Kick-off: toy quadcopter with prop guards

Retail customers want a ready-to-fly outdoor quadcopter for beginners from eight years up. We are a toy maker with our own plastics shop and hand-assembly line. The line has screwdriver stations but no soldering. Plan for 60,000 craft a year. The hand controller and charger are separate projects.

What we need:

- The look is a crab-like creature with claws. The pilot must be able to tell nose from tail in the air, also at dusk.
- The craft, ready to fly, fits a box insert of 375 x 375 x 90 mm.
- Flying mass is at most 150 g with the cell.
- It flies for 0.11 h on 21 W from our 3.7 V, 650 mAh lithium-polymer pack. The pack measures 45 x 25.5 x 8.3 mm, weighs 17 g and has its own protection circuit. It is charged outside the craft.
- It holds its height by itself when the pilot lets go of the stick.
- A bump into a flat wall at 0.5 m/s must not bring a blade to the wall.
- It survives a fall of 0.5 m on to its feet on hard ground.
- EN 71-1 and EN IEC 62115 apply. The cell can be reached only with a tool, and the fastener of its cover must not get lost.
- Rotors, motors and any gearing can be changed at home with a small screwdriver, without soldering.

Factory cost should stay under 15 euro, without controller and charger. Spend it where the child notices: flight time, looks and repair. Processes and suppliers are open, including work that we don't do in-house.

Please come back with a layout, a mass budget and a list of what has to be tested.

The designer's answer:

## What 150 g and 21 W allow

At the mass limit each rotor carries 37.5 g, or 0.37 N. The pack holds 0.65 Ah x 3.7 V = 2.4 Wh, which gives 0.114 h at 21 W. That leaves little to waste, so air power comes first.

A fall of 0.5 m at 150 g brings 0.74 J into the feet. A bump at 0.5 m/s brings 0.019 J into a guard.

## Large slow rotors or small fast ones

Small rotors straight on the motor shafts are the cheapest layout. With 65 mm rotors, ideal hover at 150 g takes about 2.5 W each, or 10 W in all. The drive would then have to turn 48% of the cell's 21 W into moving air, which I don't expect of small motors and moulded blades. With 135 mm rotors the ideal figure is 1.2 W each, or 23% in all.

I choose 135 mm rotors on a 150 mm square, which leaves 15 mm between neighbouring discs. Neighbours turn opposite ways, so the blades come in two hands.

## Gears that let a cheap motor turn them

I estimate that such a rotor takes 4 mN m at 4,100 rpm to lift 29 g. At 33 g, a quarter of the mass tallied below, that becomes 4.6 mN m. A coreless brushed motor of 8.5 x 20 mm can't give this directly. Through 6 to 1 it is rated at 5 mN m on the rotor, with a peak of 7.7 at the 2 A limit. The 9% between 4.6 and the rated 5 rests on an estimate, so motor heat must be measured.

Brushless motors would last longer, but each needs a three-phase controller. The 15 euro aim decides for brushed motors, each switched by one transistor.

The stage has 11 and 66 teeth of module 0.3 on 11.55 mm centres. At peak torque the tooth force is 7.7 / 9.9 = 0.78 N, or about 4 MPa at the root, where PA6 bears some 20 in fatigue. So moulded teeth are strong enough: a PA6 pinion and an acetal wheel with a 2 mm face. Their wear has to be tested.

The lower bush carries about 1 N at 0.57 m/s. Spread over its 2 x 2 mm, that is 0.25 MPa. Oil-filled bronze bushes take this (0.14 MPa m/s, of a usual 1.8), and eight of them cost far less than ball bearings. Both bores sit in one ABS gear housing, so one moulding sets the gear centres.

The steel shaft's head pushes the lift into the wheel, whose hub runs against the lower bush. On top, a PA6 carrier with two flats drives the rotor. End float is 0.3 mm.

## Arms that close into a box

The upper frame is one ABS shell with four arms, four towers over the gearboxes and the outer halves of the legs. Separate arms would be easier to mould, but would put a joint where bending is greatest. Clear ABS covers close the arms from below, carry the inner halves of the legs and let the lamps shine out. The closed arm is 9.2 mm deep.

A landing bends the arms up and stretches their undersides. From foot to inner cover screw is 75 mm on a front arm. The top wall and the joint below it lie 6.4 mm apart, so each newton on a foot can pull about 12 N there. The lower body therefore reaches out with four tongues, each with an eye round a light cover's post. The eye is 2.55 mm deep and 9 mm wide. Beside its hole 8.5 mm² are left, which yield at about 340 N, or 30 N on a foot. TPE feet soften the blow.

## Guards without four full rings

Four full rings, as large as the rotors' spacing allows, would need about 1,850 mm of bar, against 800 mm for two side rails. The extra 1,050 mm at about 8 mm² of PP weighs some 8 g. I take the two side rails.

They keep about 13 mm from the blade tips and stand out past the rotors at nose and tail, so a flat wall meets a guard first. The tips turn 69 to 73 mm above the ground, and the rail covers 68.7 to 73.5 mm. Just above the blades it would let a low edge or a child's finger pass straight under it. The rail is 2.8 x 4.8 mm and grooved from below. The struts are solid, because they take the twist. PP bends where a stiffer plastic would crack.

## The cell, its door and the board

The pack slides in from the rear, into a tray 26.4 mm wide and 8.9 mm high at its front. A moulded roof shuts it off from the electronics. The tray's front is closed and its floor has slots 3 mm wide, since an open front and plain windows would let fingers touch the pouch. The slots open about 310 mm² to the cooling air, half of what two plain windows would. No finger can push the cell out from the front, so a nylon ribbon is stuck along its side. The free end lies across the tray's mouth and, pulled straight, stands 5 mm out of it. Spare packs need a ribbon too. The door has an M2 screw whose thread is wound once through a tapped web, so it stays with the door. It runs in a brass insert, since this screw is turned at every charge.

The 41 x 35 mm board above carries the radio, inertial sensor, a barometer under foam for holding height, and four motor switches. Four motors at 2 A make 8 A, within the 9 A battery plug and the 10 A fuse. The power switch feeds only the electronics.

## Leads that plug in

Each hollow arm holds a 26 AWG motor pair and a 30 AWG lamp pair, held by a clip. They end in one keyed four-pin plug at the board. Each motor has its own two-pin plug under its cover. The cell's pair is 22 AWG. Board, lamps and harnesses arrive soldered, so the line has nothing to solder.

## The crab, and 60,000 sets of mouldings

Canopy, visor, cheeks and rear trims are HIPS, which can be cemented. Claws and fins stick out and are PP. Orange rotors mark the nose, dark ones the tail, and every arm has a lamp, white at the nose and red at the tail.

At this volume nearly all shaped plastic is injection moulded. That asks for thin, even walls, 0.9 mm on the frame, and draft on the faces that lie along the draw. The front drives lie on the diagonals, so one cover mould serves both front arms. The rear ones are turned to 55 degrees and need a left and a right. The shafts are cold headed, then ground.

Motors, cell, bushes, plugs, switch and screws are bought. Of the 49 thread-forming screws, 45 are 1.4 mm thick and four 1.7 mm.

## Building and repairing it

Sockets, lamps and leads go into the open frame. Gearboxes are built on the bench and screwed in from below, then the motors are plugged in and covered. Lower body with board, light covers and arm plugs follow. The finished canopy group closes the body with the four thick screws. Feet, guards, rotors, cell and door come last.

A rotor comes off with one screw. One screw frees a motor's cover; the motor then unplugs and pulls out by hand. For a gearbox, rotor, motor, foot and light cover come off, and the driver reaches two screws through the wheel's windows.

## Check against the brief

- Volume of 60,000: not shown. Moulding suits it, but 50 screws a craft make 3 million a year, so the line's hours must be worked out.
- Box insert: met, at about 325 x 337 x 73.5 mm over the guards, in 375 x 375 x 90.
- Mass: met by estimate, at 133 g of 150. Frame, body, light covers and door take 35 g, motors 19, cell 17, guards 16, canopy and trim 16, rotors with shafts 12, gearboxes and motor covers 7, the rest 11. My planning figure was 115 g, so the excess costs lift margin.
- 0.11 h on 21 W: to be tested. The sum gives 0.114 h only if the cell is emptied. 0.11 h takes 96% of its charge; if less is usable, the craft must get lighter. I estimate 171 g of lift at 3.7 V, 1.3 times the mass, so try it in wind too.
- Pack: met; it has 0.9 mm of play in width and 0.6 mm in height at the tray's front.
- Holding height: to be tested.
- Telling nose from tail: to be tested, by day and at dusk. Dusk is the weak spot, since the rotors' colours are then hard to see, and four lamps alike would tell nothing. So the front lamps are white and the rear ones red. About 90 mm lie between them, which at 50 m is 6 minutes of arc, where a good eye parts 1. This makes two kinds of lamp board to keep apart on the line: the front ones are blue, the rear ones green.
- Wall bump: to be tested. I expect a guard to yield at about 10 N pushed in beside a rotor, and at 4.5 N pushed down on a free end. A slow bump stopped within 13 mm reaches about 3 N; whether the rail is stiff enough must be worked out. It won't fend off a crash. As the rail lies level with the blade tips, the bump test must show that it doesn't bend into them. What a blade does to a finger that comes in from above, from below or past the rails' ends at nose and tail has to be tested too. If it wounds, the blades must get softer.
- Fall of 0.5 m: to be tested. Each foot must give about 12 mm to stay under 30 N. Work that out first, and deepen the eyes if it gives less.
- Cell reached only with a tool: met. The screwed door is the only way in, and the 3 mm slots that cool the cell are too narrow for a child's finger (8.6 mm in the test probe). How warm the cell gets in flight behind a closed front and slots has to be tested.
- Captive fastener: met; its 2 mm thread can't drop through a 1.6 mm core. The rest of the toy standards is to be tested.
- Repair with a screwdriver: met, provided that spare motors are sold with the pinion pressed on, and spare gearboxes ready built.
- No soldering on the line: met.
- 15 euro: not costed, which must be done before release. Brushed motors, bronze bushes and the shared front cover serve it.

One more trade-off is the frame's thin wall. It needs four gates, one at each tower, to fill. The mould maker must still confirm that these are enough, and the fall test that the weld lines between them hold.

design.py (build123d, millimetres) builds the pieces and their assembly, and ends with product, the parts list, where each made piece names the folder of its shop programs. Its other words: bodies: what moves as one, the first standing still; joins: how the copies of a body hold; joints: a tree, each at 0 in the pose drawn; holds_by: the pair that keeps a setting, or hand, or load; couples: gears, screws, belts and cables; cables: drawn only; order: each copy with the way it comes from, and how far; show: about six seconds of the product at work; yearly: how many are made in a year; spec: the ratings, loads, sizes and flows of such a product; drives: what moves each axis; balances: it walks, flies, swims or balances. Part 1 of 3:

FILE: design.py
"""Toy quadcopter with two rotor guards and four geared, brushed drives. The nose points to -y, so the craft's left is +x."""
import math
from bisect import bisect
from functools import cache
from itertools import accumulate

from build123d import *


# ---- Layout
HALF_BASE = 75                      # rotor shafts stand on a square of 150
FRONT_POD, REAR_POD = -45, 55       # outward direction of the left pods
WALL, BAY_WALL, DRAFT, LEAST_DRAFT = 0.9, 1.05, 0.7, 0.55
ARM_TOP, SEAM, BELLY, DECK, LEG_END = 43.5, 38, 34.3, 46.5, 1.5
FOOTING, OVERHEAD = 42, 70          # features that grow out of the arms or a shell are drawn from these heights, then trimmed
STUB = 46                           # the lower body ends this far out along each diagonal
BODY_FRONT, BODY_REAR, WAIST = -31.5, 36.85, 25.5

# Side profiles of an arm's end: (outward from the shaft, height, radius)
ARM_ROOT, ARM_SCREW_U, KNEE_U = -40, (-29.5, -53), 13.8
TOP_LINE = [(ARM_ROOT, ARM_TOP), (-25, ARM_TOP, 40), (-8, DECK, 30), (14.5, DECK, 11), (24.3, 24, 80), (26.3, -2)]
SEAM_LINE = [(ARM_ROOT, SEAM), (13.3, SEAM, 11), (20.6, 22, 55), (22.4, -2)]
BELLY_LINE = [(ARM_ROOT, BELLY), (10.5, BELLY, 10), (17.6, 20, 42), (18.9, -2)]
# Half the plan of a pod, from arm to leg: (outward, across, radius)
POD_PLAN = [(-27, 6.7, 50), (1.5, 12.6, 12), (19, 3.8, 15), (30, 2.2, 0)]
# Frame and light cover are drafted opposite ways; the cover's plan flares by as much, so that their walls meet flush all down the leg
COVER_POD_PLAN = [*POD_PLAN[:2], (20.2, 3.4, 10), (30, 6.4, 0)]
TOE_TONGUE = [(3.15, 19.3, 0), (3.15, 21.8, 0), (2.75, 22.1, 0), (2.3, 24.85, 0.5)]  # (across, outward, radius)
STRIPE_W, STRIPE_H, KNEE_SLOT = 2.2, 0.35, (8.4, 10.4, 0.8)
FOOT_H, FOOT_WALL, FOOT_LIP, BARB_H = 5.2, 0.75, (0.2, 0.9), 1
FOOT_POCKET = [(18.55, -3.85, 0.9), (26.15, -3.15, 0.9), (26.15, 3.15, 0.9), (18.55, 3.85, 0.9)]  # stretched over the leg
SEAM_RISE = [(30, 35), (16, 41.5)]  # the seam climbs toward the nose and tail

# ---- Screws, thread-forming
SCREW_D, SCREW_L, BOARD_SCREW_L, PILOT, CLEAR, HEAD_ROOM, BOSS = 1.4, 5, 4, 1.1, 1.6, 3, 3.2
BIG_D, BIG_L, BIG_PILOT, BIG_CLEAR, BIG_HEAD_ROOM, BIG_BOSS = 1.7, 7, 1.35, 1.95, 3.6, 3.6
PEG, PEG_HOLE, PEG_POST, LEAD_IN = 1.8, 2, 2.9, 0.3
PLAY = 0.2                          # between mouldings that slip together
BODY_SCREWS = [(11, -26.3), (-11, -26.3), (20, 24), (-20, 24)]
BODY_SCREW_Z, COLLAR_Z, BASE_RING_D, BASE_RING_H = 41.1, 42.1, 5.6, 0.8  # the rings find the canopy base
DECK_OPENING = [(6, -27, 1.5), (7, -22.5, 1), (21.8, -22.5, 4), (21.8, 19.5, 3), (15.8, 20, 1), (15.3, 26, 3)]
COVER_SEAT, COVER_BOSS = 36.6, 37.6  # light covers: screw seat and top of the post
COVER_POST, EYE_WALL, EYE_Z, EYE_TOP, GUSSET_L = BOSS + 2, 1.2, 35.35, 37.9, 8
EYE_D, EYE_HALF, EYE_R, TONGUE_L, TONGUE_HALF = COVER_POST + 0.3, 4.6, 4.4, 11, 4.2
TONGUE_TOP = [(-12, 35.3), (-2.5, EYE_TOP), (5, EYE_TOP)]  # (outward from the eye, height)

# ---- Drive: 6 to 1
MODULE, PINION_TEETH, GEAR_TEETH, SHIFT, DEDENDUM = 0.3, 11, 66, 0.3, 1.4
PINION_THINNED, GEAR_THINNED = 0.03, 0.07  # together the backlash
CENTRES = MODULE * (PINION_TEETH + GEAR_TEETH) / 2
MOTOR_D, MOTOR_L, MOTOR_Z, MOTOR_SHAFT_D, MOTOR_SHAFT_L = 8.5, 20, 38, 1, 5.5
PINION_Z, PINION_FACE, PINION_BORE, PINION_LEAD = 32.5, 3.2, MOTOR_SHAFT_D - 0.05, 0.6
GEAR_RIM_D, GEAR_RECESS, GEAR_WINDOWS, GEAR_WINDOW_R, GEAR_WINDOW_D = 17.4, 0.55, 6, 6, 4.7
GEAR_Z, GEAR_FACE, GEAR_HUB_D, GEAR_HUB = 33.2, 2, 4, (32.3, 36.5)
GEAR_GATE_R, GEAR_GATE_W = 2.6, 1.2  # the rib that takes the wheel's gate
SHAFT_D, SHAFT_SEAT_D, SHAFT_SEAT_TOP, SHAFT_HEAD_D, SHAFT_HEAD_H, SHAFT_NECK_D, SHAFT_TOP = 1.97, 2.1, GEAR_HUB[1] - 0.5, 3.2, 0.7, 1.8, 62
BUSH_D, BUSH_BORE, BUSH_L, BUSH_Z, BUSH_SHOULDER_D = 4, 2, 2, (36.7, 53.9), 3.1
PRESS, RIB_PRESS, RIB_W = 0.06, 0.1, 0.6  # a knurl in plastic, on top of what the knurl raises; metal on crush ribs
HOUSING_Z, MOTOR_TUBE_D, MOTOR_TUBE_TOP, SHAFT_TUBE_D, SHAFT_TUBE_TOP = 37, 10.8, 53.8, 5.8, 55.7
MOTOR_SEAT_D, MOTOR_LAND, MOTOR_PRESS, MOTOR_PLAY = MOTOR_D + 0.04, 3.3, RIB_PRESS, 0.03  # the ribs hold the can with some 30 N, and still grip it when it is hot
MOTOR_RIBS, MOTOR_VENTS, MOTOR_VENT_W, MOTOR_VENT_TOP = (0, 123, -123), (66, -66, 180), 4, 49.3  # angles from the rotor shaft
HOUSING_SCREWS = [(-GEAR_WINDOW_R / 2, side * GEAR_WINDOW_R * math.sin(math.radians(60))) for side in (1, -1)]  # over two of the wheel's windows
TOWER_D, TOWER_TOP = 10.5, 55.2
TOWER_SHOULDER = [(-9.6, 52), (-6.9, TOWER_TOP + 0.3), (20, TOWER_TOP + 0.3)]
CUP_D, PINION_CUP_D, CUP_Z, CUP_EDGE = 23.4, 8.4, 29.8, 1.4
CARRIER_Z, CARRIER_D, CARRIER_TOP, SPIGOT_D, SPIGOT_FLATS = 56, 5, 69.9, 4.5, 3.9
CAP_D, CAP_Z, CAP_TOP, CAP_WALL, CAP_EDGE, DUCT_END, DUCT_W = 11.3, 54.2, 61.5, 0.8, 0.5, -22.3, 6.8
LUG_U, LUG_TOP, LUG_SEAT, LUG_FOOT = -24.4, 48.3, 45.5, 40.4
SOCKET_U, SOCKET_Z, SOCKET_SIZE, SOCKET_PRESS, SOCKET_SLOT = -19.5, 42.5, (3.2, 4.3, 7), 0.04, 2.4

# ---- Rotor
ROTOR_D, HUB_D, HUB_Z, HUB_TOP, ROTOR_SEAT = 135, 6.4, 59.4, 73.3, 71.1
# Blade sections: (radius, leading edge across, its height, trailing edge across, its height, camber, thickness)
BLADE_ROOT = [(0, 4.2, 72.6, -4.2, 72.6, 0.2, 1.1), (5.4, 4.2, 72.6, -6.5, 70.9, 0.6, 1), (10.8, 4.4, 72.7, -12.7, 66.2, 1.5, 0.85)]
BLADE = [BLADE_ROOT[-1], (29, 4.7, 72.6, -11.7, 67.2, 1.3, 0.75), (48, 5, 72.6, -10.4, 68.3, 1, 0.7), (ROTOR_D / 2, 5.1, 72.6, -8.8, 69.7, 0.7, 0.7)]

# ---- Guard
BAR_W, BAR_H, RAIL_Z, STRUT_Z, STRUT_OFFSET, KNEE_R = 2.8, 4.8, 71.1, 49.1, 7.7, 12  # the rail lies level with the blade tips
CHANNEL_W, CHANNEL_ROOF, CHANNEL_LAND = 1.2, 0.8, 4.5  # the rail is cored out from below; the struts, which take the twist, are solid
STRUT_WEB = [(15, 0), (15, 1.1), (9.45, 1.1, 2.9), (9.45, 4.2), (7.5, STRUT_OFFSET), (0, STRUT_OFFSET)]  # (along a strut, toward the shaft, radius)
RAIL = [(77, -164.5), (110, -150.5), (143, -123), (159.5, -87), (157, -46), (146, -21), (141.3, 2), (146, 30), (157, 60), (159.5, 88), (148.5, 122.5), (130, 148), (112, 170.5)]
# Struts: (front -1 or rear 1, direction, side of the shaft, start, knee)
STRUTS = [(-1, -58, -1, -1, 74), (-1, 9, 1, 4, 73), (1, -9, -1, 4, 75), (1, 58, 1, -1, 69)]
GUARD_RING_D, GUARD_TOP, GUARD_SEAT, GUARD_SCREW_R, GUARD_SCREW_ANGLES = 18.2, 50.2, 47.7, 7.8, (-37.5, 86.5)
GUARD_BOSS_Z = 42.2

# ---- Battery tray and boards
CELL_SIZE, CELL_FRONT = (25.5, 45, 8.3), -23  # 802543 pouch of 650 mAh, with its protection board and tape
BAY_HALF, BAY_FLOOR, BAY_FLARE = 13.2, 25.4, 0.3  # at the closed front; the bay widens aft by its draft
TRAY_TOP_HALF, TRAY_FRONT, TRAY_REAR, TRAY_LEAN = 16.2, -23.9, 30.4, 0.5
LOOP_Y, LOOP_W, LOOP_SLOT, LOOP_Z = -14, 4, 7, 22.4
FLOOR_SLOTS, FLOOR_SLOT, LEAD_WINDOW = [(x, y) for x in (-10, 1) for y in range(-10, 20, 5)], (9, 3), (-13, -5.5, 23.2, 29.5)  # slots too narrow for a child's finger
BELLY_VENTS_AT, BELLY_VENT, BELLY_VENT_PITCH = (19.6, 8), (7, 1.5), 3
DOOR_WALL, DOOR_STOP, STOP_H, TONGUE_Y = 1.05, CELL_FRONT + CELL_SIZE[1] + 1.1, 4.6, 28.4
DOOR_SCREW, DOOR_SCREW_D, DOOR_SCREW_L, DOOR_THREAD_L, DOOR_NECK_D = (0, 34), 2, 8, 2.8, 1.4
DOOR_BOSS, DOOR_BOSS_H, DOOR_WEB = 4.4, 4.4, 1.2
INSERT_D, INSERT_L, INSERT_BOSS = 3, 3, 5.6
BOARD_SIZE, BOARD_T, BOARD_Z, BOARD_R, BOARD_HOLE = (41, 35), 0.8, 39, 2, 1.6
BOARD_SCREWS = [(x, y) for x in (-18, 18) for y in (-15, 15)]
PITCH, ARM_SOCKET_AT, ARM_PIN_OFFSET, ARM_PIN_HOLE = 1.25, (15.5, 8.4), 0.45, 0.5  # one four-pin header for each arm
ARM_SOCKET, ARM_PLUG, ARM_PLUG_GRIP = (3.2, 6.75, 4.2), (2.2, 5.6, 2.9), 1.5
SUPPLY_PADS, ANTENNA_PAD, BAROMETER = [(-2.5, 14.8), (2.5, 14.8)], (0, -15.8), (-6.5, 11)
SWITCH_AT, SWITCH_SIZE, SWITCH_TRAVEL, KNOB, KNOB_L = (19, 0), (3.7, 8.5, 3.5), 2, 1.5, 4
SWITCH_PINS, SWITCH_HOLE = [(SWITCH_AT[0], SWITCH_AT[1] + 2.5 * k) for k in (-1, 0, 1)], 0.8
MOTOR_PLUG, PLUG_GRIP = (2, 3.2, 3.5), 3.5
BATTERY_SOCKET, BATTERY_PLUG, BATTERY_GRIP, BATTERY_SOCKET_X = (4.6, 6.2, 8), (3.2, 4.9, 4.5), 6, -5.5
FOAM_SIZE, CELL_PAD_SIZE, PAD_R = (5, 5, 3), (8, 3, 1.5), 0.8  # the cell's pad is squeezed by 0.4
PULL_TAPE, TAPE_RUN = (4, 0.2), (-7, 30.5, -7.4)  # width and thickness; start and turn along the cell, and the tip across it
LED_BOARD_SIZE, LED_BOARD_T, LED_BOARD_Z, LED_BOARD_R, LED_PADS = (15, 5.6), 0.8, 37, 1, [(-5.8, 1.2), (-5.8, -1.2)]
LED_POSTS, LED_POST_D, LED_HOLE, LED_PRESS = (-3.4, 6.1), 2.2, 1.2, 0.08
MOTOR_WIRE, LAMP_WIRE, CELL_WIRE, LANE = 0.9, 0.6, 1.2, 3.45  # 26, 30 and 22 AWG; the lane lies beside an arm's bosses
MOTOR_LANE_Z, LAMP_LANE_Z, SLACK_Z, OVER_BOARD_Z = 39.2, 40.4, 37, 41.3  # heights at which the leads run

# ---- Canopy group
BASE_HALF, BASE_FRONT, BASE_REAR, BASE_TOP = 24.3, -30.5, 28.3, 50
VENT_W, VENT_TOP, SIDE_VENTS, END_VENTS = 10, 47.6, (-15.5, -2.5, 10.5), [(0, BASE_FRONT), (-6.5, BASE_REAR), (6.5, BASE_REAR)]
PLATE_TOP, FIN_SLOPE, FIN_PANEL, TRIM_SLOPE = BASE_TOP + 1, 0.13, 0.2, 0.165
SKIN, PP_SKIN = 0.8, 0.72           # walls of the sculpted shells
FLANK, NOSE_HALF, SHOULDER_Z = 17.4, 12.8, 50.3  # claws and cheeks butt on the canopy's flank
CANOPY_POSTS = [(0, -20, BASE_TOP), (13, 4, PLATE_TOP), (-13, 4, PLATE_TOP)]
CLAW_SCREW, CLAW_PEG = (20, -9.3), (19.8, -4.5)
CLAW_TIP_PEG, TRIM_TIP_PEG = (44, -48.5), (50.5, 40.3)  # in the arms
CHEEK_PEGS, TRIM_PEGS, VISOR_PEGS = [(20.5, -21.5), (20.5, -26.5)], [(21, 18.3), (16, 19.5)], [(0, -28), (0, -39)]
# Canopy sections: (y, half width, base, crown, fullness, lean of the sides, dip of the middle)
SPINE = [(-59, 6.2, 36, 39, 5, 0.2, 0), (-55.3, 7.2, 36, 44.6, 5, 0.25, 0), (-51, 9, 36.5, 49.8, 5, 0.32, 0), (-45, 11.4, 39.5, 54.8, 5, 0.42, 0), (-39, 12.2, 42, 58.3, 5, 0.46, 0),
         (-31, 12.2, 43, 61.4, 5, 0.46, 0), (-22, 11.4, 48, 63.5, 5, 0.48, 0), (-11, 8.6, 52, 64.5, 5, 0.5, 0), (-1, 6.4, 53, 64.9, 5, 0.5, 0)]
BACK = [(-39, 18, 42.5, 49.6, 4, 0.06, 0), (-36.5, 20, 42.5, 53, 4, 0.06, 0), (-32, 21.5, 43, 56.6, 4, 0.06, 0), (-24, 23, 47, 60.5, 3.8, 0.06, 0), (-13, 25, 50, 63.4, 3.4, 0.06, 0.2), (0, 26.3, 51.5, 65, 3, 0.06, 1),
        (12, 26.1, 52.5, 66.3, 3.2, 0.06, 2), (26, 24.7, 53, 66.6, 3.5, 0.06, 2.6), (42, 21.8, 54, 65, 3.6, 0.06, 2), (53, 18.3, 55, 62.6, 3.6, 0.06, 1), (60, 14, 56, 59.8, 3.6, 0.06, 0)]
NOSE_LIP, LIP_PANEL = (6.3, -57.7, 40.6), (4.2, 39)  # half width, front and top; half width and foot of its sunk panel
CANOPY_RIM = [(-80, 37.4), (-53.5, 37.4), (-42, 43.6), (-34.5, 44.4), (-31, 51.2), (-2, 54), (10, 55), (40, 55.6), (60, 57.6), (80, 57.6)]
FORK = [(1.3, -2.5, 0), (7.2, 22, 60), (9.2, 42, 80), (8.8, 66, 0)]
GRILLE_TOP, GRILLE_END, GRILLE_FIRST_BAR, GRILLE_PITCH = 59, 25, 13, 2
LOUVRES, SHOULDER_RIBS = [-46.6 + 2.4 * k for k in range(3)], [17.4 + 1.4 * k for k in range(5)]
VISOR = [(-52.6, 1.7, 3.8), (-51, 2.6, 4.2), (-46, 3.7, 4.1), (-38, 4.4, 3.9), (-30, 4.3, 3.6), (-24.5, 3.8, 3.3)]  # (y, half width, height)
BEZEL, RELIEF = [(2.6, -53.6, 1.2), (5.1, -41, 25), (4.6, -23.3, 1.5)], 0.35
# Domed trim: (one rim point x, y, the other x, y, height over the rim's plane, fullness)
CLAW_PLANE, CHEEK_PLANE = (56.1, 0.208), (62.5, 0.36)  # height at y = 0, slope along y
CLAW = [(10, -11, 10, -2, 1.5, 2), (16, -13.5, 16, 1.8, 5.8, 2.2), (21.5, -15.5, 26, -1.8, 5.8, 2.2), (26.5, -21, 36.5, -10.5, 5.7, 2.1), (30, -31, 44.3, -23.5, 5.4, 2),
        (35, -42.5, 48.4, -38.5, 4.6, 1.9), (40.6, -53, 49, -51, 3.2, 1.9), (44.6, -60.3, 47.8, -60, 1, 2)]
CLAW_RIDGE = [(12, -5.5), (25, -7, 18), (35, -18, 25), (38, -27)]
CLAW_RUNGS, CLAW_CREST = [0.52 + 0.055 * k for k in range(9)], [(37.7, -26.2), (42.2, -40, 60), (45.6, -56)]  # rungs: shares of the ridge's length
CHEEK = [(13, -12, 18.5, -12, 1.2, 2.4), (9, -18, 24.3, -18, 4.2, 2.6), (8, -26, 28.2, -26, 5.4, 2.8), (12, -33, 29, -33, 4.8, 2.8), (17.5, -38, 27.8, -38, 3.8, 2.6), (19.6, -43.5, 25.2, -43.5, 2.4, 2.4), (20, -48, 22.2, -48, 0.8, 2.2)]
TRIM = [(12, 23, 12, 16, 1.6, 2.4), (18, 26.5, 18, 13.2, 3.2, 2.6), (26, 29.5, 27, 12.6, 3.9, 2.6), (37, 35, 41, 13.8, 4.3, 2.6), (46, 41, 52.3, 21, 4, 2.6), (53, 46, 58.2, 34, 3, 2.6), (57.6, 50.2, 60, 48.2, 1.1, 2.2)]
TRIM_RIDGE = [(27, 20), (40, 22, 30), (48, 28)]
# Fins: (outline, height)
FINS = [([(22, -8.5, 0), (45, -22, 30), (61, -33, 1.4), (55.5, -12, 2.2), (39, -4.2, 20), (22, -2.4, 0)], 2),
        ([(22, 0.5, 0), (37, -1.3, 20), (55.5, -3.6, 3.2), (51, 6.3, 4), (22, 11.7, 0)], 3)]

CORNERS = [(1, -1), (-1, -1), (-1, 1), (1, 1)]  # front left, front right, rear right, rear left
ROTOR_ANGLES = [63, 108, 56, 115]
PODS = [Pos(x * HALF_BASE, y * HALF_BASE) * Rot(0, 0, 90 + x * ((REAR_POD if y > 0 else FRONT_POD) - 90)) for x, y in CORNERS]
ON_FLOOR = (Align.CENTER, Align.CENTER, Align.MIN)


# ---------------------------------------------------------------- Shape helpers
def tan(degrees):
    return math.tan(math.radians(degrees))


def on_pod(pod, u, v, *more):
    """A point of a pod's own frame (u outward, v across) in the craft's plan."""
    p = (pod * Pos(u, v)).position
    return (p.X, p.Y, *more)


def both_sides(half):
    """Closes the +x half of an outline, given from front to rear, with its mirror image."""
    return [*half, *((-x, y, *r) for x, y, *r in reversed(half))]


def either_side(points):
    return [(side * x, *rest) for x, *rest in points for side in (1, -1)]


def box_outline(x0, x1, y0, y1, radius=0):
    return [(x0, y0, radius), (x1, y0, radius), (x1, y1, radius), (x0, y1, radius)]


def bends(corners, closed):
    """For each corner: its point, the ways in and out, its radius and the angle turned to the left."""
    points = [Vector(c[0], c[1]) for c in corners]
    for i, p in enumerate(points):
        way_in = (p - points[i - 1] if closed or i else points[1] - p).normalized()
        way_out = (points[(i + 1) % len(points)] - p).normalized() if closed or i < len(points) - 1 else way_in
        yield p, way_in, way_out, corners[i][2] if len(corners[i]) > 2 else 0, math.atan2(way_in.cross(way_out).Z, way_in.dot(way_out))


def inset(corners, by, closed=True):
    """The same line moved to its left: inward, for an outline that runs anticlockwise."""
    moved = []
    for p, way_in, way_out, radius, turn in bends(corners, closed):
        q = p + Vector(0, 0, 1).cross(way_in + way_out).normalized() * (by / math.cos(turn / 2))
        moved.append((q.X, q.Y, radius and max(radius - math.copysign(1, turn) * by, 0.1)))
    return moved


def line(corners, closed=True):
    """Straight lines through corners (x, y), rounded where a radius follows."""
    edges, ends = [], []
    for p, way_in, way_out, radius, turn in bends(corners, closed):
        reach = radius * math.tan(abs(turn) / 2)
        ends.append((p - way_in * reach, p + way_out * reach, way_in))
    for i, (start, end, way) in enumerate(ends):
        if (end - start).length > 1e-6:
            edges.append(Edge.make_tangent_arc(start, way, end))
        if closed or i < len(ends) - 1:
            edges.append(Edge.make_line(end, ends[(i + 1) % len(ends)][0]))
    return Wire(edges)


def tapered(corners, z0, z1, draft=DRAFT, at=None):
    """A prism from z0 that narrows toward z1; it has the given outline at the height `at`, or at z0."""
    rate = tan(draft) * math.copysign(1, z1 - z0)
    return Solid.make_loft([Pos(0, 0, z) * line(inset(corners, rate * (z - (z0 if at is None else at)))) for z in (z0, z1)], ruled=True)


def post(x, y, d, z0, z1, draft=DRAFT):
    """A round post or pocket that has the diameter d at its tip z1 and widens toward its root z0."""
    return Solid.make_cone(d / 2 + abs(z1 - z0) * tan(draft), d / 2, abs(z1 - z0), Plane((x, y, z0), z_dir=(0, 0, z1 - z0)))


def pin(x, y, d, z0, z1):
    return Solid.make_cylinder(d / 2, abs(z1 - z0), Plane((x, y, min(z0, z1))))


def lead_in(x, y, d, mouth, way):
    """A 45 degree cone at a mouth, which narrows to d along z (way 1) or against it (-1)."""
    return post(x, y, d, mouth, mouth + way * LEAD_IN, 45)


def pilot(x, y, mouth, end, d=PILOT):
    """The cored hole for a thread-forming screw."""
    return post(x, y, d - abs(end - mouth) * tan(DRAFT), mouth, end)


def ribbed_seat(x, y, d, mouth, floor):
    """A drafted bore with six straight crush ribs, which grip a round part of the diameter d."""
    with BuildPart() as seat:
        add(post(x, y, d + 0.06, mouth, floor))
        with Locations((x, y, floor)), PolarLocations((d - RIB_PRESS) / 2 + 0.5, 6):
            Box(1, RIB_W, 2 * abs(mouth - floor) + 1, mode=Mode.SUBTRACT)
    return seat.part


def under(profile, half, plane=Plane.XZ, floor=-30):
    """All that lies under a side profile, to `half` on each side of its plane."""
    face = Face(line([*profile, (profile[-1][0], floor), (profile[0][0], floor)]))
    return Solid.extrude(plane.offset(-half) * face, plane.z_dir * 2 * half)


def arch(a, b, high, fullness, lean=0.08, dip=0):
    """An upright domed section over the base line from a to b."""
    middle, half = (a + b) / 2, (b - a) / 2
    fine = []
    for k in range(201):
        c, s = math.cos(k * math.pi / 200), math.sin(k * math.pi / 200) * (0 < k < 200)
        rise = s ** (2 / fullness)
        across = (1 - lean * rise) * math.copysign(abs(c) ** (2 / fullness), c)
        fine.append(middle + half * across + Vector(0, 0, high * rise - dip * rise * max(0, 1 - (across / 0.7) ** 2) ** 2))
    run = [0, *accumulate((q - p).length for p, q in zip(fine, fine[1:]))]
    spots = [(bisect(run, s := run[-1] * k / 16) - 1, s) for k in range(1, 16)]
    points = [b, *(fine[i] + (fine[i + 1] - fine[i]) * ((s - run[i]) / (run[i + 1] - run[i])) for i, s in spots), a]
    ways = [(half * -lean + Vector(0, 0, way * high)).normalized() * (run[-1] / 16) for way in (1, -1)]
    return Wire([Edge.make_spline(points, ways, parameters=list(range(17)), scale=False), Edge.make_line(a, b)])


def even(rows, count):
    """Rows (two base points, height, ...) at even steps, on curves that never overshoot the given ones."""
    steps = [max(math.dist(a[0:2], b[0:2]), math.dist(a[3:5], b[3:5])) + abs(b[6] - a[6]) / 2 for a, b in zip(rows, rows[1:])]
    rates = [[(v - u) / h for u, v in zip(a, b)] for a, b, h in zip(rows, rows[1:], steps)]
    slopes = [rates[0], *([2 * p * q / (p + q) if p * q > 0 else 0 for p, q in zip(a, b)] for a, b in zip(rates, rates[1:])), rates[-1]]
    out = []
    for i in range(count):
        s, k = i * sum(steps) / (count - 1), 0
        while k < len(steps) - 1 and s > steps[k]:
            s, k = s - steps[k], k + 1
        t, h = s / steps[k], steps[k]
        out.append([(1 + 2 * t) * (1 - t) ** 2 * a + t * (1 - t) ** 2 * h * p + t * t * (3 - 2 * t) * b + t * t * (t - 1) * h * q for a, b, p, q in zip(rows[k], rows[k + 1], slopes[k], slopes[k + 1])])
    return out


def dome(rows, wall=0, count=16):
    """A loft through arches; with a wall, the room inside it, which ends where it gets too narrow."""
    rows = [(Vector(r[0:3]), Vector(r[3:6]), *r[6:]) for r in even(rows, count)]
    sections = []
    for k, (a, b, high, *form) in enumerate(rows):
        before, after, way = rows[max(k - 1, 0)], rows[min(k + 1, count - 1)], (b - a).normalized()
        ahead, sink = way.cross(Vector(0, 0, 1)).normalized(), Vector(0, 0, wall / 4)
        step_a, step_b = after[0] - before[0], after[1] - before[1]
        slant = lambda rise, step: min(math.hypot(1, rise / step.dot(ahead)), 2.2)
        a, b = a + way * wall * slant(step_a.dot(way), step_a) - sink, b - way * wall * slant(step_b.dot(way), step_b) - sink
        high += sink.Z - wall * slant((step_a + step_b).Z / 2 + after[2] - before[2], (step_a + step_b) / 2)
        if wall <= 0 or (b - a).dot(way) > 2.4 and high > 2:
            sections.append(arch(a, b, high, *form))
    return Solid.make_loft(sections)


def gear_outline(teeth, shift, thinned):
    """Involute teeth of 20 degrees, one of them on +x."""
    pitch_r = MODULE * teeth / 2
    base_r, root_r, tip_r = pitch_r * math.cos(math.radians(20)), pitch_r + MODULE * (shift - DEDENDUM), pitch_r + MODULE * (shift + 1)
    involute = lambda r: math.tan(a := math.acos(min(base_r / r, 1))) - a
    half = lambda r: (MODULE * (math.pi / 2 + 2 * shift * tan(20)) - thinned) / (2 * pitch_r) + involute(pitch_r) - involute(r)
    foot_r = max(base_r, root_r)
    radii, edges = (foot_r, (foot_r + tip_r) / 2, tip_r), []
    for k in range(teeth):
        at = lambda r, side, n=k: Vector(r, 0).rotate(Axis.Z, 360 * n / teeth + side * math.degrees(half(r)))
        for side in (-1, 1):
            edges.append(Edge.make_three_point_arc(*(at(r, side) for r in radii)))
            if root_r < foot_r:
                edges.append(Edge.make_line(at(root_r, side), at(foot_r, side)))
        edges += [Edge.make_line(at(tip_r, -1), at(tip_r, 1)), Edge.make_line(at(root_r, 1), at(root_r, -1, k + 1))]
    return Face(Wire(edges))


# ---------------------------------------------------------------- Airframe
def craft_outline(pod_plan):
    front, rear = ([*(on_pod(pod, u, -v, r) for u, v, r in pod_plan), *(on_pod(pod, u, v, r) for u, v, r in reversed(pod_plan))] for pod in (PODS[0], PODS[3]))
    return both_sides([(15, BODY_FRONT, 4), on_pod(PODS[0], -58, -7.7, 50), *front, on_pod(PODS[0], -58, 7.7, 50), (WAIST, -11, 12),
                       (WAIST, 13, 12), (48, 33.5, 60), *rear, (43.5, 42.5, 30), (24, BODY_REAR, 30)])


PLAN, HULL_PLAN = craft_outline(POD_PLAN), craft_outline(COVER_POD_PLAN)
GUARD_SCREWS = [(x * (HALF_BASE + GUARD_SCREW_R * math.cos(math.radians(a))), y * (HALF_BASE + GUARD_SCREW_R * math.sin(math.radians(a)))) for x, y in CORNERS for a in GUARD_SCREW_ANGLES]
# For each arm: its two screws, and the LED board between them
ARM_SCREWS = [[on_pod(pod, ARM_SCREW_U[0], 0), on_pod(pod, ARM_SCREW_U[1], 0) if y < 0 else (x * 39.5, 35.3)] for pod, (x, y) in zip(PODS, CORNERS)]
ARM_MIDDLES = [Pos((a[0] + b[0]) / 2, (a[1] + b[1]) / 2) * Rot(0, 0, math.degrees(math.atan2(a[1] - b[1], a[0] - b[0]))) for a, b in ARM_SCREWS]
COVER_SCREWS = [[*arm, on_pod(pod, KNEE_U, 0)] for arm, pod in zip(ARM_SCREWS, PODS)]  # the third stands in the leg's knee, and centres the gear cup


def diamond(reach, top=50):
    """The middle of the craft, to `reach` along each diagonal."""
    far = reach * math.sqrt(2)
    return tapered([(far, 0), (0, far), (-far, 0), (0, -far)], -30, top, 0)


def beneath(profile, lift=0):
    """All that lies under one of the arms' side profiles, in the whole craft."""
    profile = inset(profile, lift, closed=False)
    return diamond(76, profile[0][1]).fuse(*(pod * under(profile, 16) for pod in PODS)).clean()


def beneath_seam(lift=0):
    hump = both_sides([(x, z + lift) for x, z in SEAM_RISE])
    return beneath(SEAM_LINE, lift).fuse(under(hump, 45)).clean()


def edges_along(solid, height):
    """The edges between a solid's upright sides and the faces that lie at the given end of them: 1 the top, -1 the bottom."""
    sides = [f for f in solid.faces() if abs(f.normal_at().Z * height - math.sin(math.radians(DRAFT))) < 2e-3]
    crown = [f for f in solid.faces() if f.normal_at().Z * height > 0.03]
    return list({e for f in sides for e in f.edges()} & {e for f in crown for e in f.edges()})


def tower(wall):
    """The shroud over a rotor shaft, less a wall; its saddle stands clear of the motor tube."""
    half = TOWER_D / 2 + 0.05 - wall
    with BuildPart() as shroud:
        with BuildSketch(Plane.XY.offset(FOOTING)):
            add(Face(line([(-11 + wall, -half), (half, -half, half - 0.2), (half, half, half - 0.2), (-11 + wall, half)])))
        extrude(amount=TOWER_TOP - wall - FOOTING, taper=DRAFT)
        if wall < WALL:
            fillet(shroud.edges().group_by(Axis.Z)[-1], 0.8 - wall)
            add(post(-CENTRES, 0, MOTOR_TUBE_D + 1.8, TOWER_TOP + 1, 41), mode=Mode.SUBTRACT)
            add(under(TOWER_SHOULDER, TOWER_D), mode=Mode.INTERSECT)
    return shroud.part


@cache
def frame_room(wall):
    """The upper frame's body, less a wall."""
    with BuildPart() as body:
        add(tapered(inset(PLAN, wall), LEG_END - wall, 48, at=SEAM))
        add(beneath(TOP_LINE, -wall), mode=Mode.INTERSECT)
        if not wall:
            fillet(edges_along(body.part, 1), WALL)
        add([pod * tower(wall) for pod in PODS])
    return body.part


def leg_stripe():
    """The raised stripe down the outside of a leg; at the toe it widens to a barb that keeps the foot on."""
    with BuildPart() as stripe:
        add(under(inset(TOP_LINE, STRIPE_H, closed=False), 3))
        add(under(inset(TOP_LINE, -0.4, closed=False), 3), mode=Mode.SUBTRACT)
        barb = tapered(box_outline(12, 30, -1.7, 1.7), LEG_END, LEG_END + BARB_H)
        add(tapered(box_outline(12, 30, -STRIPE_W / 2, STRIPE_W / 2), LEG_END, 48).fuse(barb), mode=Mode.INTERSECT)
    return stripe.part


def housing_boss(u, v):
    """It hangs from the deck, and runs on up the inside of the tower"""
    return post(u, v, BOSS, TOWER_TOP, MOTOR_Z) & tower(WALL / 2).fuse(pin(u, v, 2 * BOSS, MOTOR_Z, DECK - 0.5))


def gusset(screws, middle):
    """Braces an arm's outer boss, which takes the pull of the light cover when the foot is loaded"""
    u = math.dist(*screws) / 2
    rib = tapered(box_outline(u - BOSS / 2 - GUSSET_L, u - 1, -0.35, 0.35), ARM_TOP - 0.5, SEAM, at=SEAM)
    return middle * (rib - under([(u - BOSS / 2 - GUSSET_L - 1, ARM_TOP - WALL), (u - BOSS / 2, SEAM + 0.4), (u, SEAM + 0.4)], 2))


def socket_outline(more=0):
    u, v = ((size - SOCKET_PRESS) / 2 + more for size in SOCKET_SIZE[:2])
    return box_outline(SOCKET_U - u, SOCKET_U + u, -v, v)


def socket_pocket():
    """The motor socket stands on its floor; the leads slip in through a slot from the motor tube's hole"""
    with BuildPart() as pocket:
        add(tapered(socket_outline(), SOCKET_Z, DECK + 1, 0))
        add(tapered(socket_outline(), DECK + 1, ARM_TOP + 0.3, 20, at=ARM_TOP + 0.3))
        add(tapered(box_outline(SOCKET_U - 0.7, -CENTRES, -SOCKET_SLOT / 2, SOCKET_SLOT / 2), SOCKET_Z - 2, DECK + 1, 0))
    return pocket.part


def lead_clip(arm):
    """A rib from an arm's inner boss to its wall, with a notch that pinches the leads"""
    side = -math.prod(CORNERS[arm])
    u = -math.dist(*ARM_SCREWS[arm]) / 2
    rib = tapered(box_outline(u - 0.35, u + 0.35, *sorted((side * 1.2, side * 8))), ARM_TOP - 0.5, SEAM + 0.3, at=SEAM)
    notch = [(-MOTOR_WIRE - LEAD_IN, SEAM + 0.2), (-MOTOR_WIRE, SEAM + 0.7), (-MOTOR_WIRE + 0.03, LAMP_LANE_Z + 1)]
    notch = under([(side * LANE + v, z) for v, z in both_sides(notch)], 20, Plane.YZ)
    return ARM_MIDDLES[arm] * (rib - notch) & frame_room(WALL / 2)


def make_upper_frame():
    with BuildPart() as frame:
        add(frame_room(0))
        add(frame_room(WALL), mode=Mode.SUBTRACT)
        add(beneath_seam(), mode=Mode.SUBTRACT)
        with Locations(*PODS):
            add(leg_stripe())
            # Bosses for gear housing, motor cover and motor socket
            add([*(housing_boss(u, v) for u, v in HOUSING_SCREWS), post(LUG_U, 0, BOSS, ARM_TOP - 0.3, LUG_FOOT)])
            add(tapered(socket_outline(WALL), DECK, SOCKET_Z - WALL, at=SOCKET_Z - WALL) & under(inset(TOP_LINE, -WALL / 2, closed=False), 5))
            add([*(pilot(u, v, MOTOR_Z, MOTOR_Z + 4.7) for u, v in HOUSING_SCREWS), pilot(LUG_U, 0, LUG_SEAT, LUG_FOOT - 0.3), socket_pocket()], mode=Mode.SUBTRACT)
            # Pilot of the shaft tube, way for the motor tube, and the slot at the head of the leg
            add(pin(0, 0, SHAFT_TUBE_D + PLAY, TOWER_TOP - 2, TOWER_TOP + 1), mode=Mode.SUBTRACT)
            add(pin(-CENTRES, 0, MOTOR_TUBE_D + 0.5, SOCKET_Z - 2, DECK + 1), mode=Mode.SUBTRACT)
            add(tapered(box_outline(*KNEE_SLOT[:2], -KNEE_SLOT[2], KNEE_SLOT[2], 0.5), DECK - 2, DECK + 1, 0), mode=Mode.SUBTRACT)
        # Bosses for guards and light covers
        add([post(x, y, BOSS, DECK - 0.6, GUARD_BOSS_Z) for x, y in GUARD_SCREWS])
        add([pilot(x, y, DECK + 0.2, FOOTING) for x, y in GUARD_SCREWS], mode=Mode.SUBTRACT)
        add([*(post(x, y, BOSS, ARM_TOP - 0.5, COVER_BOSS) for arm in ARM_SCREWS for x, y in arm), *map(gusset, ARM_SCREWS, ARM_MIDDLES), *map(lead_clip, range(4))])
        with Locations(*PODS):
            add(post(KNEE_U, 0, BOSS, DECK, COVER_BOSS) & under(inset(TOP_LINE, -WALL * 0.7, closed=False), 5))
            add(pilot(KNEE_U, 0, COVER_BOSS, ARM_TOP), mode=Mode.SUBTRACT)
        add([pilot(x, y, COVER_BOSS, ARM_TOP - 1.2) for arm in ARM_SCREWS for x, y in arm], mode=Mode.SUBTRACT)
        # Pegged posts for the LED boards
        with Locations(*ARM_MIDDLES):
            board_top, peg = LED_BOARD_Z + LED_BOARD_T, LED_HOLE + LED_PRESS
            for u in LED_POSTS:
                add([post(u, 0, LED_POST_D, ARM_TOP - 0.5, board_top), pin(u, 0, peg, LED_BOARD_Z + 0.2, board_top), post(u, 0, peg - 0.4, LED_BOARD_Z + 0.2, LED_BOARD_Z, 45)])
        # Collars that locate the lower body and carry the body screws' clamp; rings over them locate the canopy base
        add([piece for p in BODY_SCREWS for piece in (post(*p, BIG_BOSS, ARM_TOP - 0.5, COLLAR_Z), post(*p, BASE_RING_D, ARM_TOP - 0.4, ARM_TOP + BASE_RING_H))])
        add([hole for p in BODY_SCREWS for hole in (pin(*p, BIG_CLEAR, COLLAR_Z, ARM_TOP), post(*p, BIG_BOSS + PLAY, ARM_TOP + 2, ARM_TOP, 8))], mode=Mode.SUBTRACT)
        # Opening over the board and its plugs, and holes for the trim's pegs
        with BuildSketch(Plane.XY.offset(ARM_TOP)):
            add(Face(line(both_sides(DECK_OPENING))))
            with Locations(*either_side([CLAW_TIP_PEG, TRIM_TIP_PEG])):
                Circle(PEG_HOLE / 2)
        extrude(amount=-WALL, mode=Mode.SUBTRACT)
    return frame.part


def cup(wall):
    """The round pocket of a light cover, in which wheel and pinion run."""
    with BuildPart() as pocket:
        for u, d in ((0, CUP_D), (-CENTRES, PINION_CUP_D)):
            with BuildPart(mode=Mode.PRIVATE) as bowl:
                add(post(u, 0, d - 2 * wall, BELLY + 0.7 + wall, CUP_Z + wall))
                fillet(bowl.edges().group_by(Axis.Z)[0], CUP_EDGE - wall)
            add(bowl.part)
    return pocket.part


@cache
def hull_room(wall):
    """The whole underside of the craft, from the belly up past the seam, less a wall."""
    with BuildPart() as body:
        add(tapered(inset(HULL_PLAN, wall), 44 + wall, LEG_END - wall, at=SEAM))
        add(beneath(BELLY_LINE, wall), mode=Mode.SUBTRACT)
        if not wall:
            fillet(edges_along(body.part, -1), WALL)
    return body.part


def diagonal(arm):
    """The frame of a light cover: x runs along its arm's diagonal."""
    return Rot(0, 0, math.degrees(math.atan2(CORNERS[arm][1], CORNERS[arm][0])))


def knee_post(d, top, lift):
    """A post that rises from the slope of a light cover's knee."""
    return post(KNEE_U, 0, d, 10, top) - under(inset(BELLY_LINE, lift, closed=False), 5)


def light_cover(arm):
    """The clear underside of one arm and leg."""
    y = CORNERS[arm][1]
    with BuildPart() as cover:
        add(hull_room(0))
        add(beneath(SEAM_LINE), mode=Mode.INTERSECT)
        add(tapered(box_outline(0, 120, min(0, 120 * y), max(0, 120 * y)), -5, 50, 0), mode=Mode.INTERSECT)
        add(diamond(STUB + 0.15), mode=Mode.SUBTRACT)
        add(PODS[arm] * cup(0))
        add([hull_room(WALL), PODS[arm] * cup(WALL)], mode=Mode.SUBTRACT)
        # Sunk posts for the screws; the frame's bosses sit in their tops
        add([post(*p, COVER_POST, BELLY + 0.5, COVER_BOSS + 0.5) for p in ARM_SCREWS[arm]])
        add(PODS[arm] * knee_post(COVER_POST, COVER_BOSS + 0.5, WALL / 2))
        for p in COVER_SCREWS[arm]:
            add([post(*p, HEAD_ROOM - 0.1, 20, COVER_SEAT), pin(*p, CLEAR, BELLY, SEAM), post(*p, BOSS + PLAY, SEAM + 1, COVER_BOSS, 5)], mode=Mode.SUBTRACT)
        # The tongue at the toe fills the frame's channel, and keeps the leg's halves in line
        add(PODS[arm] * tapered([(u, -v, r) for v, u, r in both_sides(TOE_TONGUE)], LEG_END, LEG_END + WALL, 8))
        # Ribs that keep the LED board on its pegs
        with Locations(ARM_MIDDLES[arm]):
            add([tapered(box_outline(u - WALL / 2, u + WALL / 2, -2.4, 2.4), BELLY + 0.5, LED_BOARD_Z - 0.1, at=LED_BOARD_Z) for u in LED_POSTS])
    return rebuilt(diagonal(arm).inverse() * cover.part)


def rebuilt(shape, about=None):
    """The shape, or its mirror image about a plane, as a piece of its own."""
    with BuildPart() as piece:
        add(shape.mirror(about) if about else shape)
    return piece.part


def make_front_light_cover():
    return light_cover(0)


@cache
def make_rear_light_cover_left():
    return light_cover(3)


def make_rear_light_cover_right():
    return rebuilt(make_rear_light_cover_left(), Plane.XZ)


def bay_draft(y):
    """How far floor, walls and roof of the cell's bay have drawn back at y."""
    return (min(y, TRAY_REAR) - TRAY_FRONT) * tan(LEAST_DRAFT)


def bay(front, rear):
    """The room for the cell: smooth from end to end, with a flared mouth that faces aft."""
    stations = [(front, 0), (TRAY_REAR - 1, 0), (TRAY_REAR, BAY_FLARE), (rear, BAY_FLARE)]
    sections = [Plane.XZ.offset(-y) * line(box_outline(-BAY_HALF - bay_draft(y) - flare, BAY_HALF + bay_draft(y) + flare, BAY_FLOOR - bay_draft(y) - flare, BELLY + bay_draft(y))) for y, flare in stations]
    return Solid.make_loft(sections, ruled=True)


def tray_bottom(y):
    return BAY_FLOOR - BAY_WALL - bay_draft(y)


def bay_plan():
    """The outside of the bay's walls."""
    half = lambda y: BAY_HALF + BAY_WALL + (y - TRAY_FRONT) * tan(LEAST_DRAFT)
    return both_sides([(half(y), y) for y in (TRAY_FRONT - 2, BODY_REAR + 1)])


def tray_end(y):
    """The outline of the gussets at one end of the tray."""
    foot = BAY_HALF + BAY_WALL + bay_draft(y) + 0.1
    return both_sides([(foot, tray_bottom(y) - 1), (foot, tray_bottom(y) + 1), (TRAY_TOP_HALF, BELLY + WALL / 2)])


def tray():
    """The battery tray, with a pair of gussets at each end; its ends lean."""
    side = [(TRAY_FRONT, tray_bottom(TRAY_FRONT)), (TRAY_REAR, tray_bottom(TRAY_REAR)), (TRAY_REAR + TRAY_LEAN, BELLY + WALL / 2), (TRAY_FRONT - TRAY_LEAN, BELLY + WALL / 2)]
    with BuildPart() as body:
        add(tapered(bay_plan(), BELLY + 1, 20, at=BAY_FLOOR))
        for y, way in ((TRAY_FRONT, -1), (TRAY_REAR, 1)):
            slab = tapered(box_outline(-20, 20, *sorted((y - way * WALL, y + way * 2))), BELLY + 1, 20, at=BAY_FLOOR)
            add(Solid.extrude(Plane.XZ.offset(-y + 3) * Face(line(tray_end(y))), (0, 6, 0)) & slab)
        add(Solid.extrude(Plane.YZ.offset(-20) * Face(line(side)), (40, 0, 0)), mode=Mode.INTERSECT)
    return body.part


def loop_slot(front=LOOP_Y - LOOP_W):
    """The way through the flat loop under the tray."""
    ends = [(y, tray_bottom(y)) for y in (front, LOOP_Y + LOOP_W / 2 + 0.1)]
    return under(ends, LOOP_SLOT / 2, Plane.YZ, LOOP_Z + WALL)


ROOF_Z = BELLY + bay_draft(TRAY_REAR)  # the roof's underside, at the mouth
SHELF_Z = BAY_FLOOR - bay_draft(DOOR_STOP) + 0.05
TRAY_SLOTS = [box_outline(x, x + FLOOR_SLOT[0], y, y + FLOOR_SLOT[1], 1) for x, y in FLOOR_SLOTS]
EYES = [Pos(*inner) * diagonal(arm) for arm, (_, inner) in enumerate(ARM_SCREWS)]


def tongues(more=0):
    """For each arm, the outline of the tongue whose eye lies round the light cover's inner post"""
    half = [(-TONGUE_L - more, TONGUE_HALF + more, 0.5), (EYE_D / 2 + EYE_WALL + more, EYE_HALF + more, EYE_R + more)]
    outline = [*((u, -v, r) for u, v, r in half), *reversed(half)]
    return [[on_pod(eye, *corner) for corner in outline] for eye in EYES]

def make_lower_body():
    with BuildPart() as body:
        add(hull_room(0))
        add(beneath_seam(), mode=Mode.INTERSECT)
        add(diamond(STUB), mode=Mode.INTERSECT)
        add(hull_room(WALL), mode=Mode.SUBTRACT)
        # The tongues tie the arms' undersides together, and the light covers carry the body by them. Each rises from the belly to a deep eye, which takes the pull of a hard landing
        over_covers = diamond(70, EYE_Z) - diamond(STUB)
        add([(tapered(outline, BELLY + 0.5, SEAM, at=EYE_Z) & eye * under(TONGUE_TOP, 2 * EYE_HALF)) - over_covers for eye, outline in zip(EYES, tongues())])
        add([eye * post(0, 0, EYE_D, EYE_Z, EYE_TOP) for eye in EYES], mode=Mode.SUBTRACT)
        # The tray, and the roof that shuts the whole cell off from the board; the boss of the door's insert stands on it
        roof = tapered(inset(bay_plan(), -BAY_FLARE), BELLY + 0.3, BELLY + 2) & under([(y, BELLY + BAY_WALL + bay_draft(y)) for y in (TRAY_FRONT - 3, TRAY_REAR, BODY_REAR + 2)], 20, Plane.YZ)
        add([tray(), roof.fuse(post(*DOOR_SCREW, INSERT_BOSS, ROOF_Z + 0.3, ROOF_Z + WALL + INSERT_L)) & hull_room(WALL / 3)])
        # The loop under the tray, and the bay, which ends at the wall that stops the cell
        with BuildSketch(Plane.XZ.offset(-LOOP_Y)):
            Polygon((-6.5, tray_bottom(LOOP_Y) + 0.3), (-4.8, LOOP_Z), (4.8, LOOP_Z), (6.5, tray_bottom(LOOP_Y) + 0.3), align=None)
        extrude(amount=LOOP_W / 2, both=True)
        add([bay(CELL_FRONT - 0.05, BODY_REAR + 1), loop_slot()], mode=Mode.SUBTRACT)
        # Slots in the floor cool the cell and keep fingers out; a window in the roof, behind the cell, passes the supply lead
        add([tapered(outline, 22, BAY_FLOOR + 0.5) for outline in TRAY_SLOTS], mode=Mode.SUBTRACT)
        add(tapered(box_outline(*LEAD_WINDOW, 1.5), ROOF_Z + 2, BELLY - 1), mode=Mode.SUBTRACT)
        # Slot for the knob of the power switch, and vents under the motors' transistors
        with BuildSketch(Plane.XY.offset(BELLY)):
            with Locations(SWITCH_AT):
                RectangleRounded(KNOB + 0.7, KNOB + SWITCH_TRAVEL + 0.7, 0.4)
            with Locations(*((x * BELLY_VENTS_AT[0], y * BELLY_VENTS_AT[1]) for x, y in CORNERS)), GridLocations(0, BELLY_VENT_PITCH, 1, 3):
                SlotOverall(*BELLY_VENT)
        extrude(amount=WALL, mode=Mode.SUBTRACT)
        # Sunk posts for the body screws, bosses for the board, and the insert's seat
        add([post(*p, BIG_HEAD_ROOM + 2 * WALL, BELLY + 0.5, ARM_TOP - WALL) for p in BODY_SCREWS])
        add([post(*p, BIG_HEAD_ROOM, BELLY - 1, BODY_SCREW_Z) for p in BODY_SCREWS], mode=Mode.SUBTRACT)
        add([hole for p in BODY_SCREWS for hole in (pin(*p, BIG_CLEAR, BELLY, ARM_TOP), post(*p, BIG_BOSS + PLAY, ARM_TOP, COLLAR_Z, 5))], mode=Mode.SUBTRACT)
        add([post(*p, BOSS, BELLY + 0.5, BOARD_Z) for p in BOARD_SCREWS])
        add([pilot(*p, BOARD_Z, BELLY + WALL + 0.05) for p in BOARD_SCREWS], mode=Mode.SUBTRACT)
        add([pin(*DOOR_SCREW, INSERT_D, ROOF_Z + WALL, BOARD_Z + 1), pin(*DOOR_SCREW, DOOR_SCREW_D + 0.3, BELLY, BOARD_Z)], mode=Mode.SUBTRACT)
    return body.part


def door_face(z):
    """The y of the door's inner face, which leans as the tray's end does."""
    return TRAY_REAR + 0.1 + TRAY_LEAN * (z - tray_bottom(TRAY_REAR)) / (BELLY + WALL / 2 - tray_bottom(TRAY_REAR))


def make_battery_door():
    """Its tongue slides on the tray's floor, and its stop holds the cell forward. The battery's connector lies loose behind the stop"""
    bottom, shelf_top, tongue = tray_bottom(TRAY_REAR), SHELF_Z + DOOR_WALL, BAY_HALF + bay_draft(TONGUE_Y) - 0.15
    left, right = BATTERY_SOCKET_X - PLAY - DOOR_WALL, BATTERY_SOCKET_X + BATTERY_SOCKET[2]
    plate = lambda levels: Solid.make_loft([Pos(0, 0, z) * line(box_outline(-half, half, door_face(z), door_face(z) + DOOR_WALL)) for z, half in levels], ruled=True)
    with BuildPart() as door:
        add([plate([(bottom, tray_end(TRAY_REAR)[0][0]), (BELLY - 0.1, TRAY_TOP_HALF - 0.1)]), plate([(BELLY - 0.1, tongue), (ROOF_Z, tongue)])])
        with BuildSketch(Plane.XY.offset(SHELF_Z)):
            rear = door_face(SHELF_Z) + DOOR_WALL / 2
            Polygon((left, DOOR_STOP), (right, DOOR_STOP), (right, TONGUE_Y), (tongue - 0.5, TONGUE_Y), (tongue, TONGUE_Y + 0.5), (tongue, rear),
                    (-tongue, rear), (-tongue, TONGUE_Y + 0.5), (0.5 - tongue, TONGUE_Y), (left, TONGUE_Y), align=None)
        extrude(amount=DOOR_WALL)
        add(tapered(box_outline(left, right, DOOR_STOP, DOOR_STOP + DOOR_WALL), shelf_top, SHELF_Z + STOP_H))
        add(tapered(box_outline(left, left + DOOR_WALL, DOOR_STOP + 0.4, rear), shelf_top, shelf_top + 1.2))
        # The web is tapped M2: the screw's thread is wound through it once, and then stays in the chamber over it when it is undone
        seat = ROOF_Z - DOOR_BOSS_H
        add([post(*DOOR_SCREW, DOOR_BOSS, ROOF_Z, seat), tapered(box_outline(-1.6, 1.6, door_face(ROOF_Z) + 0.3, DOOR_SCREW[1]), ROOF_Z, seat)])
        add([post(*DOOR_SCREW, DOOR_SCREW_D + 0.4, ROOF_Z, seat + DOOR_WEB), pin(*DOOR_SCREW, DOOR_SCREW_D, seat, ROOF_Z)], mode=Mode.SUBTRACT)
    return door.part


def make_foot():
    with BuildPart() as foot:
        add(tapered(inset(FOOT_POCKET, -FOOT_WALL), FOOT_H, 0, 1))
        fillet(foot.edges().group_by(Axis.Z)[0], 0.8)
        add(tapered(inset(FOOT_POCKET, -FOOT_WALL - FOOT_LIP[0]), FOOT_H, FOOT_H - FOOT_LIP[1], 8))
        add(tapered(FOOT_POCKET, FOOT_H + 1, LEG_END, 0.5, at=FOOT_H), mode=Mode.SUBTRACT)
    return foot.part


# ---------------------------------------------------------------- Drive
def motor_vents():
    """Three arches in the foot of the motor tube, through which air reaches the can."""
    half = MOTOR_VENT_W / 2
    arch_face = Plane.YZ * Face(line(both_sides([(half + 0.15, HOUSING_Z - 1, 0), (half, MOTOR_VENT_TOP, half - 0.1)])))
    seat = pin(0, 0, MOTOR_SEAT_D, HOUSING_Z - 2, MOTOR_TUBE_TOP)
    return [Pos(-CENTRES, 0) * Rot(0, 0, a) * (Solid.extrude(arch_face, (MOTOR_TUBE_D / 2 + 1.5, 0, 0)) - seat) for a in MOTOR_VENTS]


def make_gear_housing():
    """Both bores in one moulding, so that the centres hold"""
    with BuildPart() as housing:
        with BuildSketch(Plane.XY.offset(HOUSING_Z)):
            add(Face(line([(3.6, -3.4, 3), (3.6, 3.4, 3), (-3, 7.6, 2), (-12, 3), (-12, -3), (-3, -7.6, 2)])))
            with Locations(*HOUSING_SCREWS):
                Circle(CLEAR / 2, mode=Mode.SUBTRACT)
        extrude(amount=MOTOR_Z - HOUSING_Z)
        add([post(0, 0, SHAFT_TUBE_D, HOUSING_Z, SHAFT_TUBE_TOP, LEAST_DRAFT), post(-CENTRES, 0, MOTOR_TUBE_D, HOUSING_Z, MOTOR_TUBE_TOP, LEAST_DRAFT)])
        add(tapered(box_outline(-7, -2.5, -0.55, 0.55), HOUSING_Z + 0.5, 44, at=44))
        # Seats for two bushes, each with a shoulder
        add([ribbed_seat(0, 0, BUSH_D, HOUSING_Z, BUSH_Z[0] + BUSH_L), ribbed_seat(0, 0, BUSH_D, SHAFT_TUBE_TOP, BUSH_Z[1])], mode=Mode.SUBTRACT)
        add(post(0, 0, BUSH_SHOULDER_D, HOUSING_Z + 1, BUSH_Z[1], LEAST_DRAFT), mode=Mode.SUBTRACT)
        add([lead_in(0, 0, BUSH_D - 0.15, HOUSING_Z, 1), lead_in(0, 0, BUSH_D - 0.15, SHAFT_TUBE_TOP, -1)], mode=Mode.SUBTRACT)
        # The 8.5 motor seat is a slip fit. Three straight ribs keep the can upright, and pinch only its foot, so that fingers can draw it out
        land_top = MOTOR_Z + MOTOR_LAND
        add([pin(-CENTRES, 0, MOTOR_SEAT_D, MOTOR_Z, land_top), post(-CENTRES, 0, MOTOR_SEAT_D + 0.02, MOTOR_TUBE_TOP, land_top, LEAST_DRAFT)], mode=Mode.SUBTRACT)
        add([pin(-CENTRES, 0, 4.8, HOUSING_Z, MOTOR_Z), lead_in(-CENTRES, 0, MOTOR_SEAT_D, MOTOR_TUBE_TOP, -1), *motor_vents()], mode=Mode.SUBTRACT)
        crest, guide = (MOTOR_D - MOTOR_PRESS) / 2, (MOTOR_D + MOTOR_PLAY) / 2
        with Locations((-CENTRES, 0)), Locations(*(Rot(0, 0, a) for a in MOTOR_RIBS)):
            add(under([(crest, land_top), (guide, land_top + 0.3), (guide, MOTOR_TUBE_TOP - 1.5), (guide + 0.3, MOTOR_TUBE_TOP - 0.4)], RIB_W / 2, floor=MOTOR_Z - 0.3))
    return housing.part


SHAFT_Z = GEAR_HUB[0] - SHAFT_HEAD_H
SHAFT_PROFILE = [(0, SHAFT_Z), (SHAFT_HEAD_D / 2 - 0.2, SHAFT_Z), (SHAFT_HEAD_D / 2, SHAFT_Z + 0.2), (SHAFT_HEAD_D / 2, GEAR_HUB[0]),
                 (SHAFT_SEAT_D / 2, GEAR_HUB[0]), (SHAFT_SEAT_D / 2, SHAFT_SEAT_TOP), (SHAFT_D / 2, SHAFT_SEAT_TOP), (SHAFT_D / 2, CARRIER_Z - 0.2),
                 (SHAFT_NECK_D / 2, CARRIER_Z), (SHAFT_NECK_D / 2, SHAFT_TOP - 0.4), (SHAFT_NECK_D / 2 - 0.2, SHAFT_TOP), (0, SHAFT_TOP)]


def make_rotor_shaft():
    """The head carries the lift into the wheel, the journal runs in the bushes, and the ground end stops the carrier. The seats of wheel and carrier are knurled, and drawn plain"""
    with BuildPart() as shaft:
        with BuildSketch(Plane.XZ):
            Polygon(*SHAFT_PROFILE, align=None)
        revolve(axis=Axis.Z)
    return shaft.part


def tooth_lead(teeth, shift, end, depth, way):
    """The ring that chamfers a gear's teeth at its upper (way 1) or lower (-1) end, so that they slide into mesh."""
    tip = MODULE * (teeth / 2 + shift + 1)
    corner = [(tip - depth - 0.1, end + way * 0.1), (tip + 0.1, end + way * 0.1), (tip + 0.1, end - way * (depth + 0.1))]
    return Solid.revolve(Plane.XZ * Face(line(corner)), 360, Axis.Z)


def make_main_gear():
    with BuildPart() as gear:
        with BuildSketch(Plane.XY.offset(GEAR_Z)):
            add(gear_outline(GEAR_TEETH, -SHIFT, GEAR_THINNED))
        extrude(amount=GEAR_FACE)
        add(tooth_lead(GEAR_TEETH, -SHIFT, GEAR_Z + GEAR_FACE, LEAD_IN, 1), mode=Mode.SUBTRACT)
        add([pin(0, 0, GEAR_RIM_D, z, z + GEAR_RECESS) for z in (GEAR_Z, GEAR_Z + GEAR_FACE - GEAR_RECESS)], mode=Mode.SUBTRACT)
        add(pin(0, 0, GEAR_HUB_D, *GEAR_HUB))
        # A rib beside the hub takes the gate, so that the shaft's head seats flat
        half = GEAR_GATE_W / 2
        add(tapered(box_outline(GEAR_HUB_D / 2 - half, GEAR_GATE_R + half, -half, half), GEAR_Z + GEAR_FACE / 2, GEAR_HUB[0]))
        with PolarLocations(GEAR_WINDOW_R, GEAR_WINDOWS):
            add(pin(0, 0, GEAR_WINDOW_D, *GEAR_HUB), mode=Mode.SUBTRACT)
        add([pin(0, 0, SHAFT_SEAT_D - PRESS, *GEAR_HUB), lead_in(0, 0, SHAFT_SEAT_D - PRESS, GEAR_HUB[0], 1)], mode=Mode.SUBTRACT)
    return gear.part


def make_pinion():
    with BuildPart() as pinion:
        with BuildSketch():
            add(gear_outline(PINION_TEETH, SHIFT, PINION_THINNED))
            Circle(PINION_BORE / 2, mode=Mode.SUBTRACT)
        extrude(amount=PINION_FACE)
        add([lead_in(0, 0, PINION_BORE, PINION_FACE, -1), tooth_lead(PINION_TEETH, SHIFT, 0, PINION_LEAD, -1)], mode=Mode.SUBTRACT)
    return pinion.part


def spigot(play=0):
    """The two flats that drive a rotor, less a play."""
    with BuildPart() as drive:
        add(post(0, 0, SPIGOT_D - play, HUB_Z - 0.5, CARRIER_TOP))
        add(tapered(box_outline(-4, 4, -(SPIGOT_FLATS - play) / 2, (SPIGOT_FLATS - play) / 2), HUB_Z - 1, CARRIER_TOP + 1, at=HUB_Z + 5), mode=Mode.INTERSECT)
    return drive.part
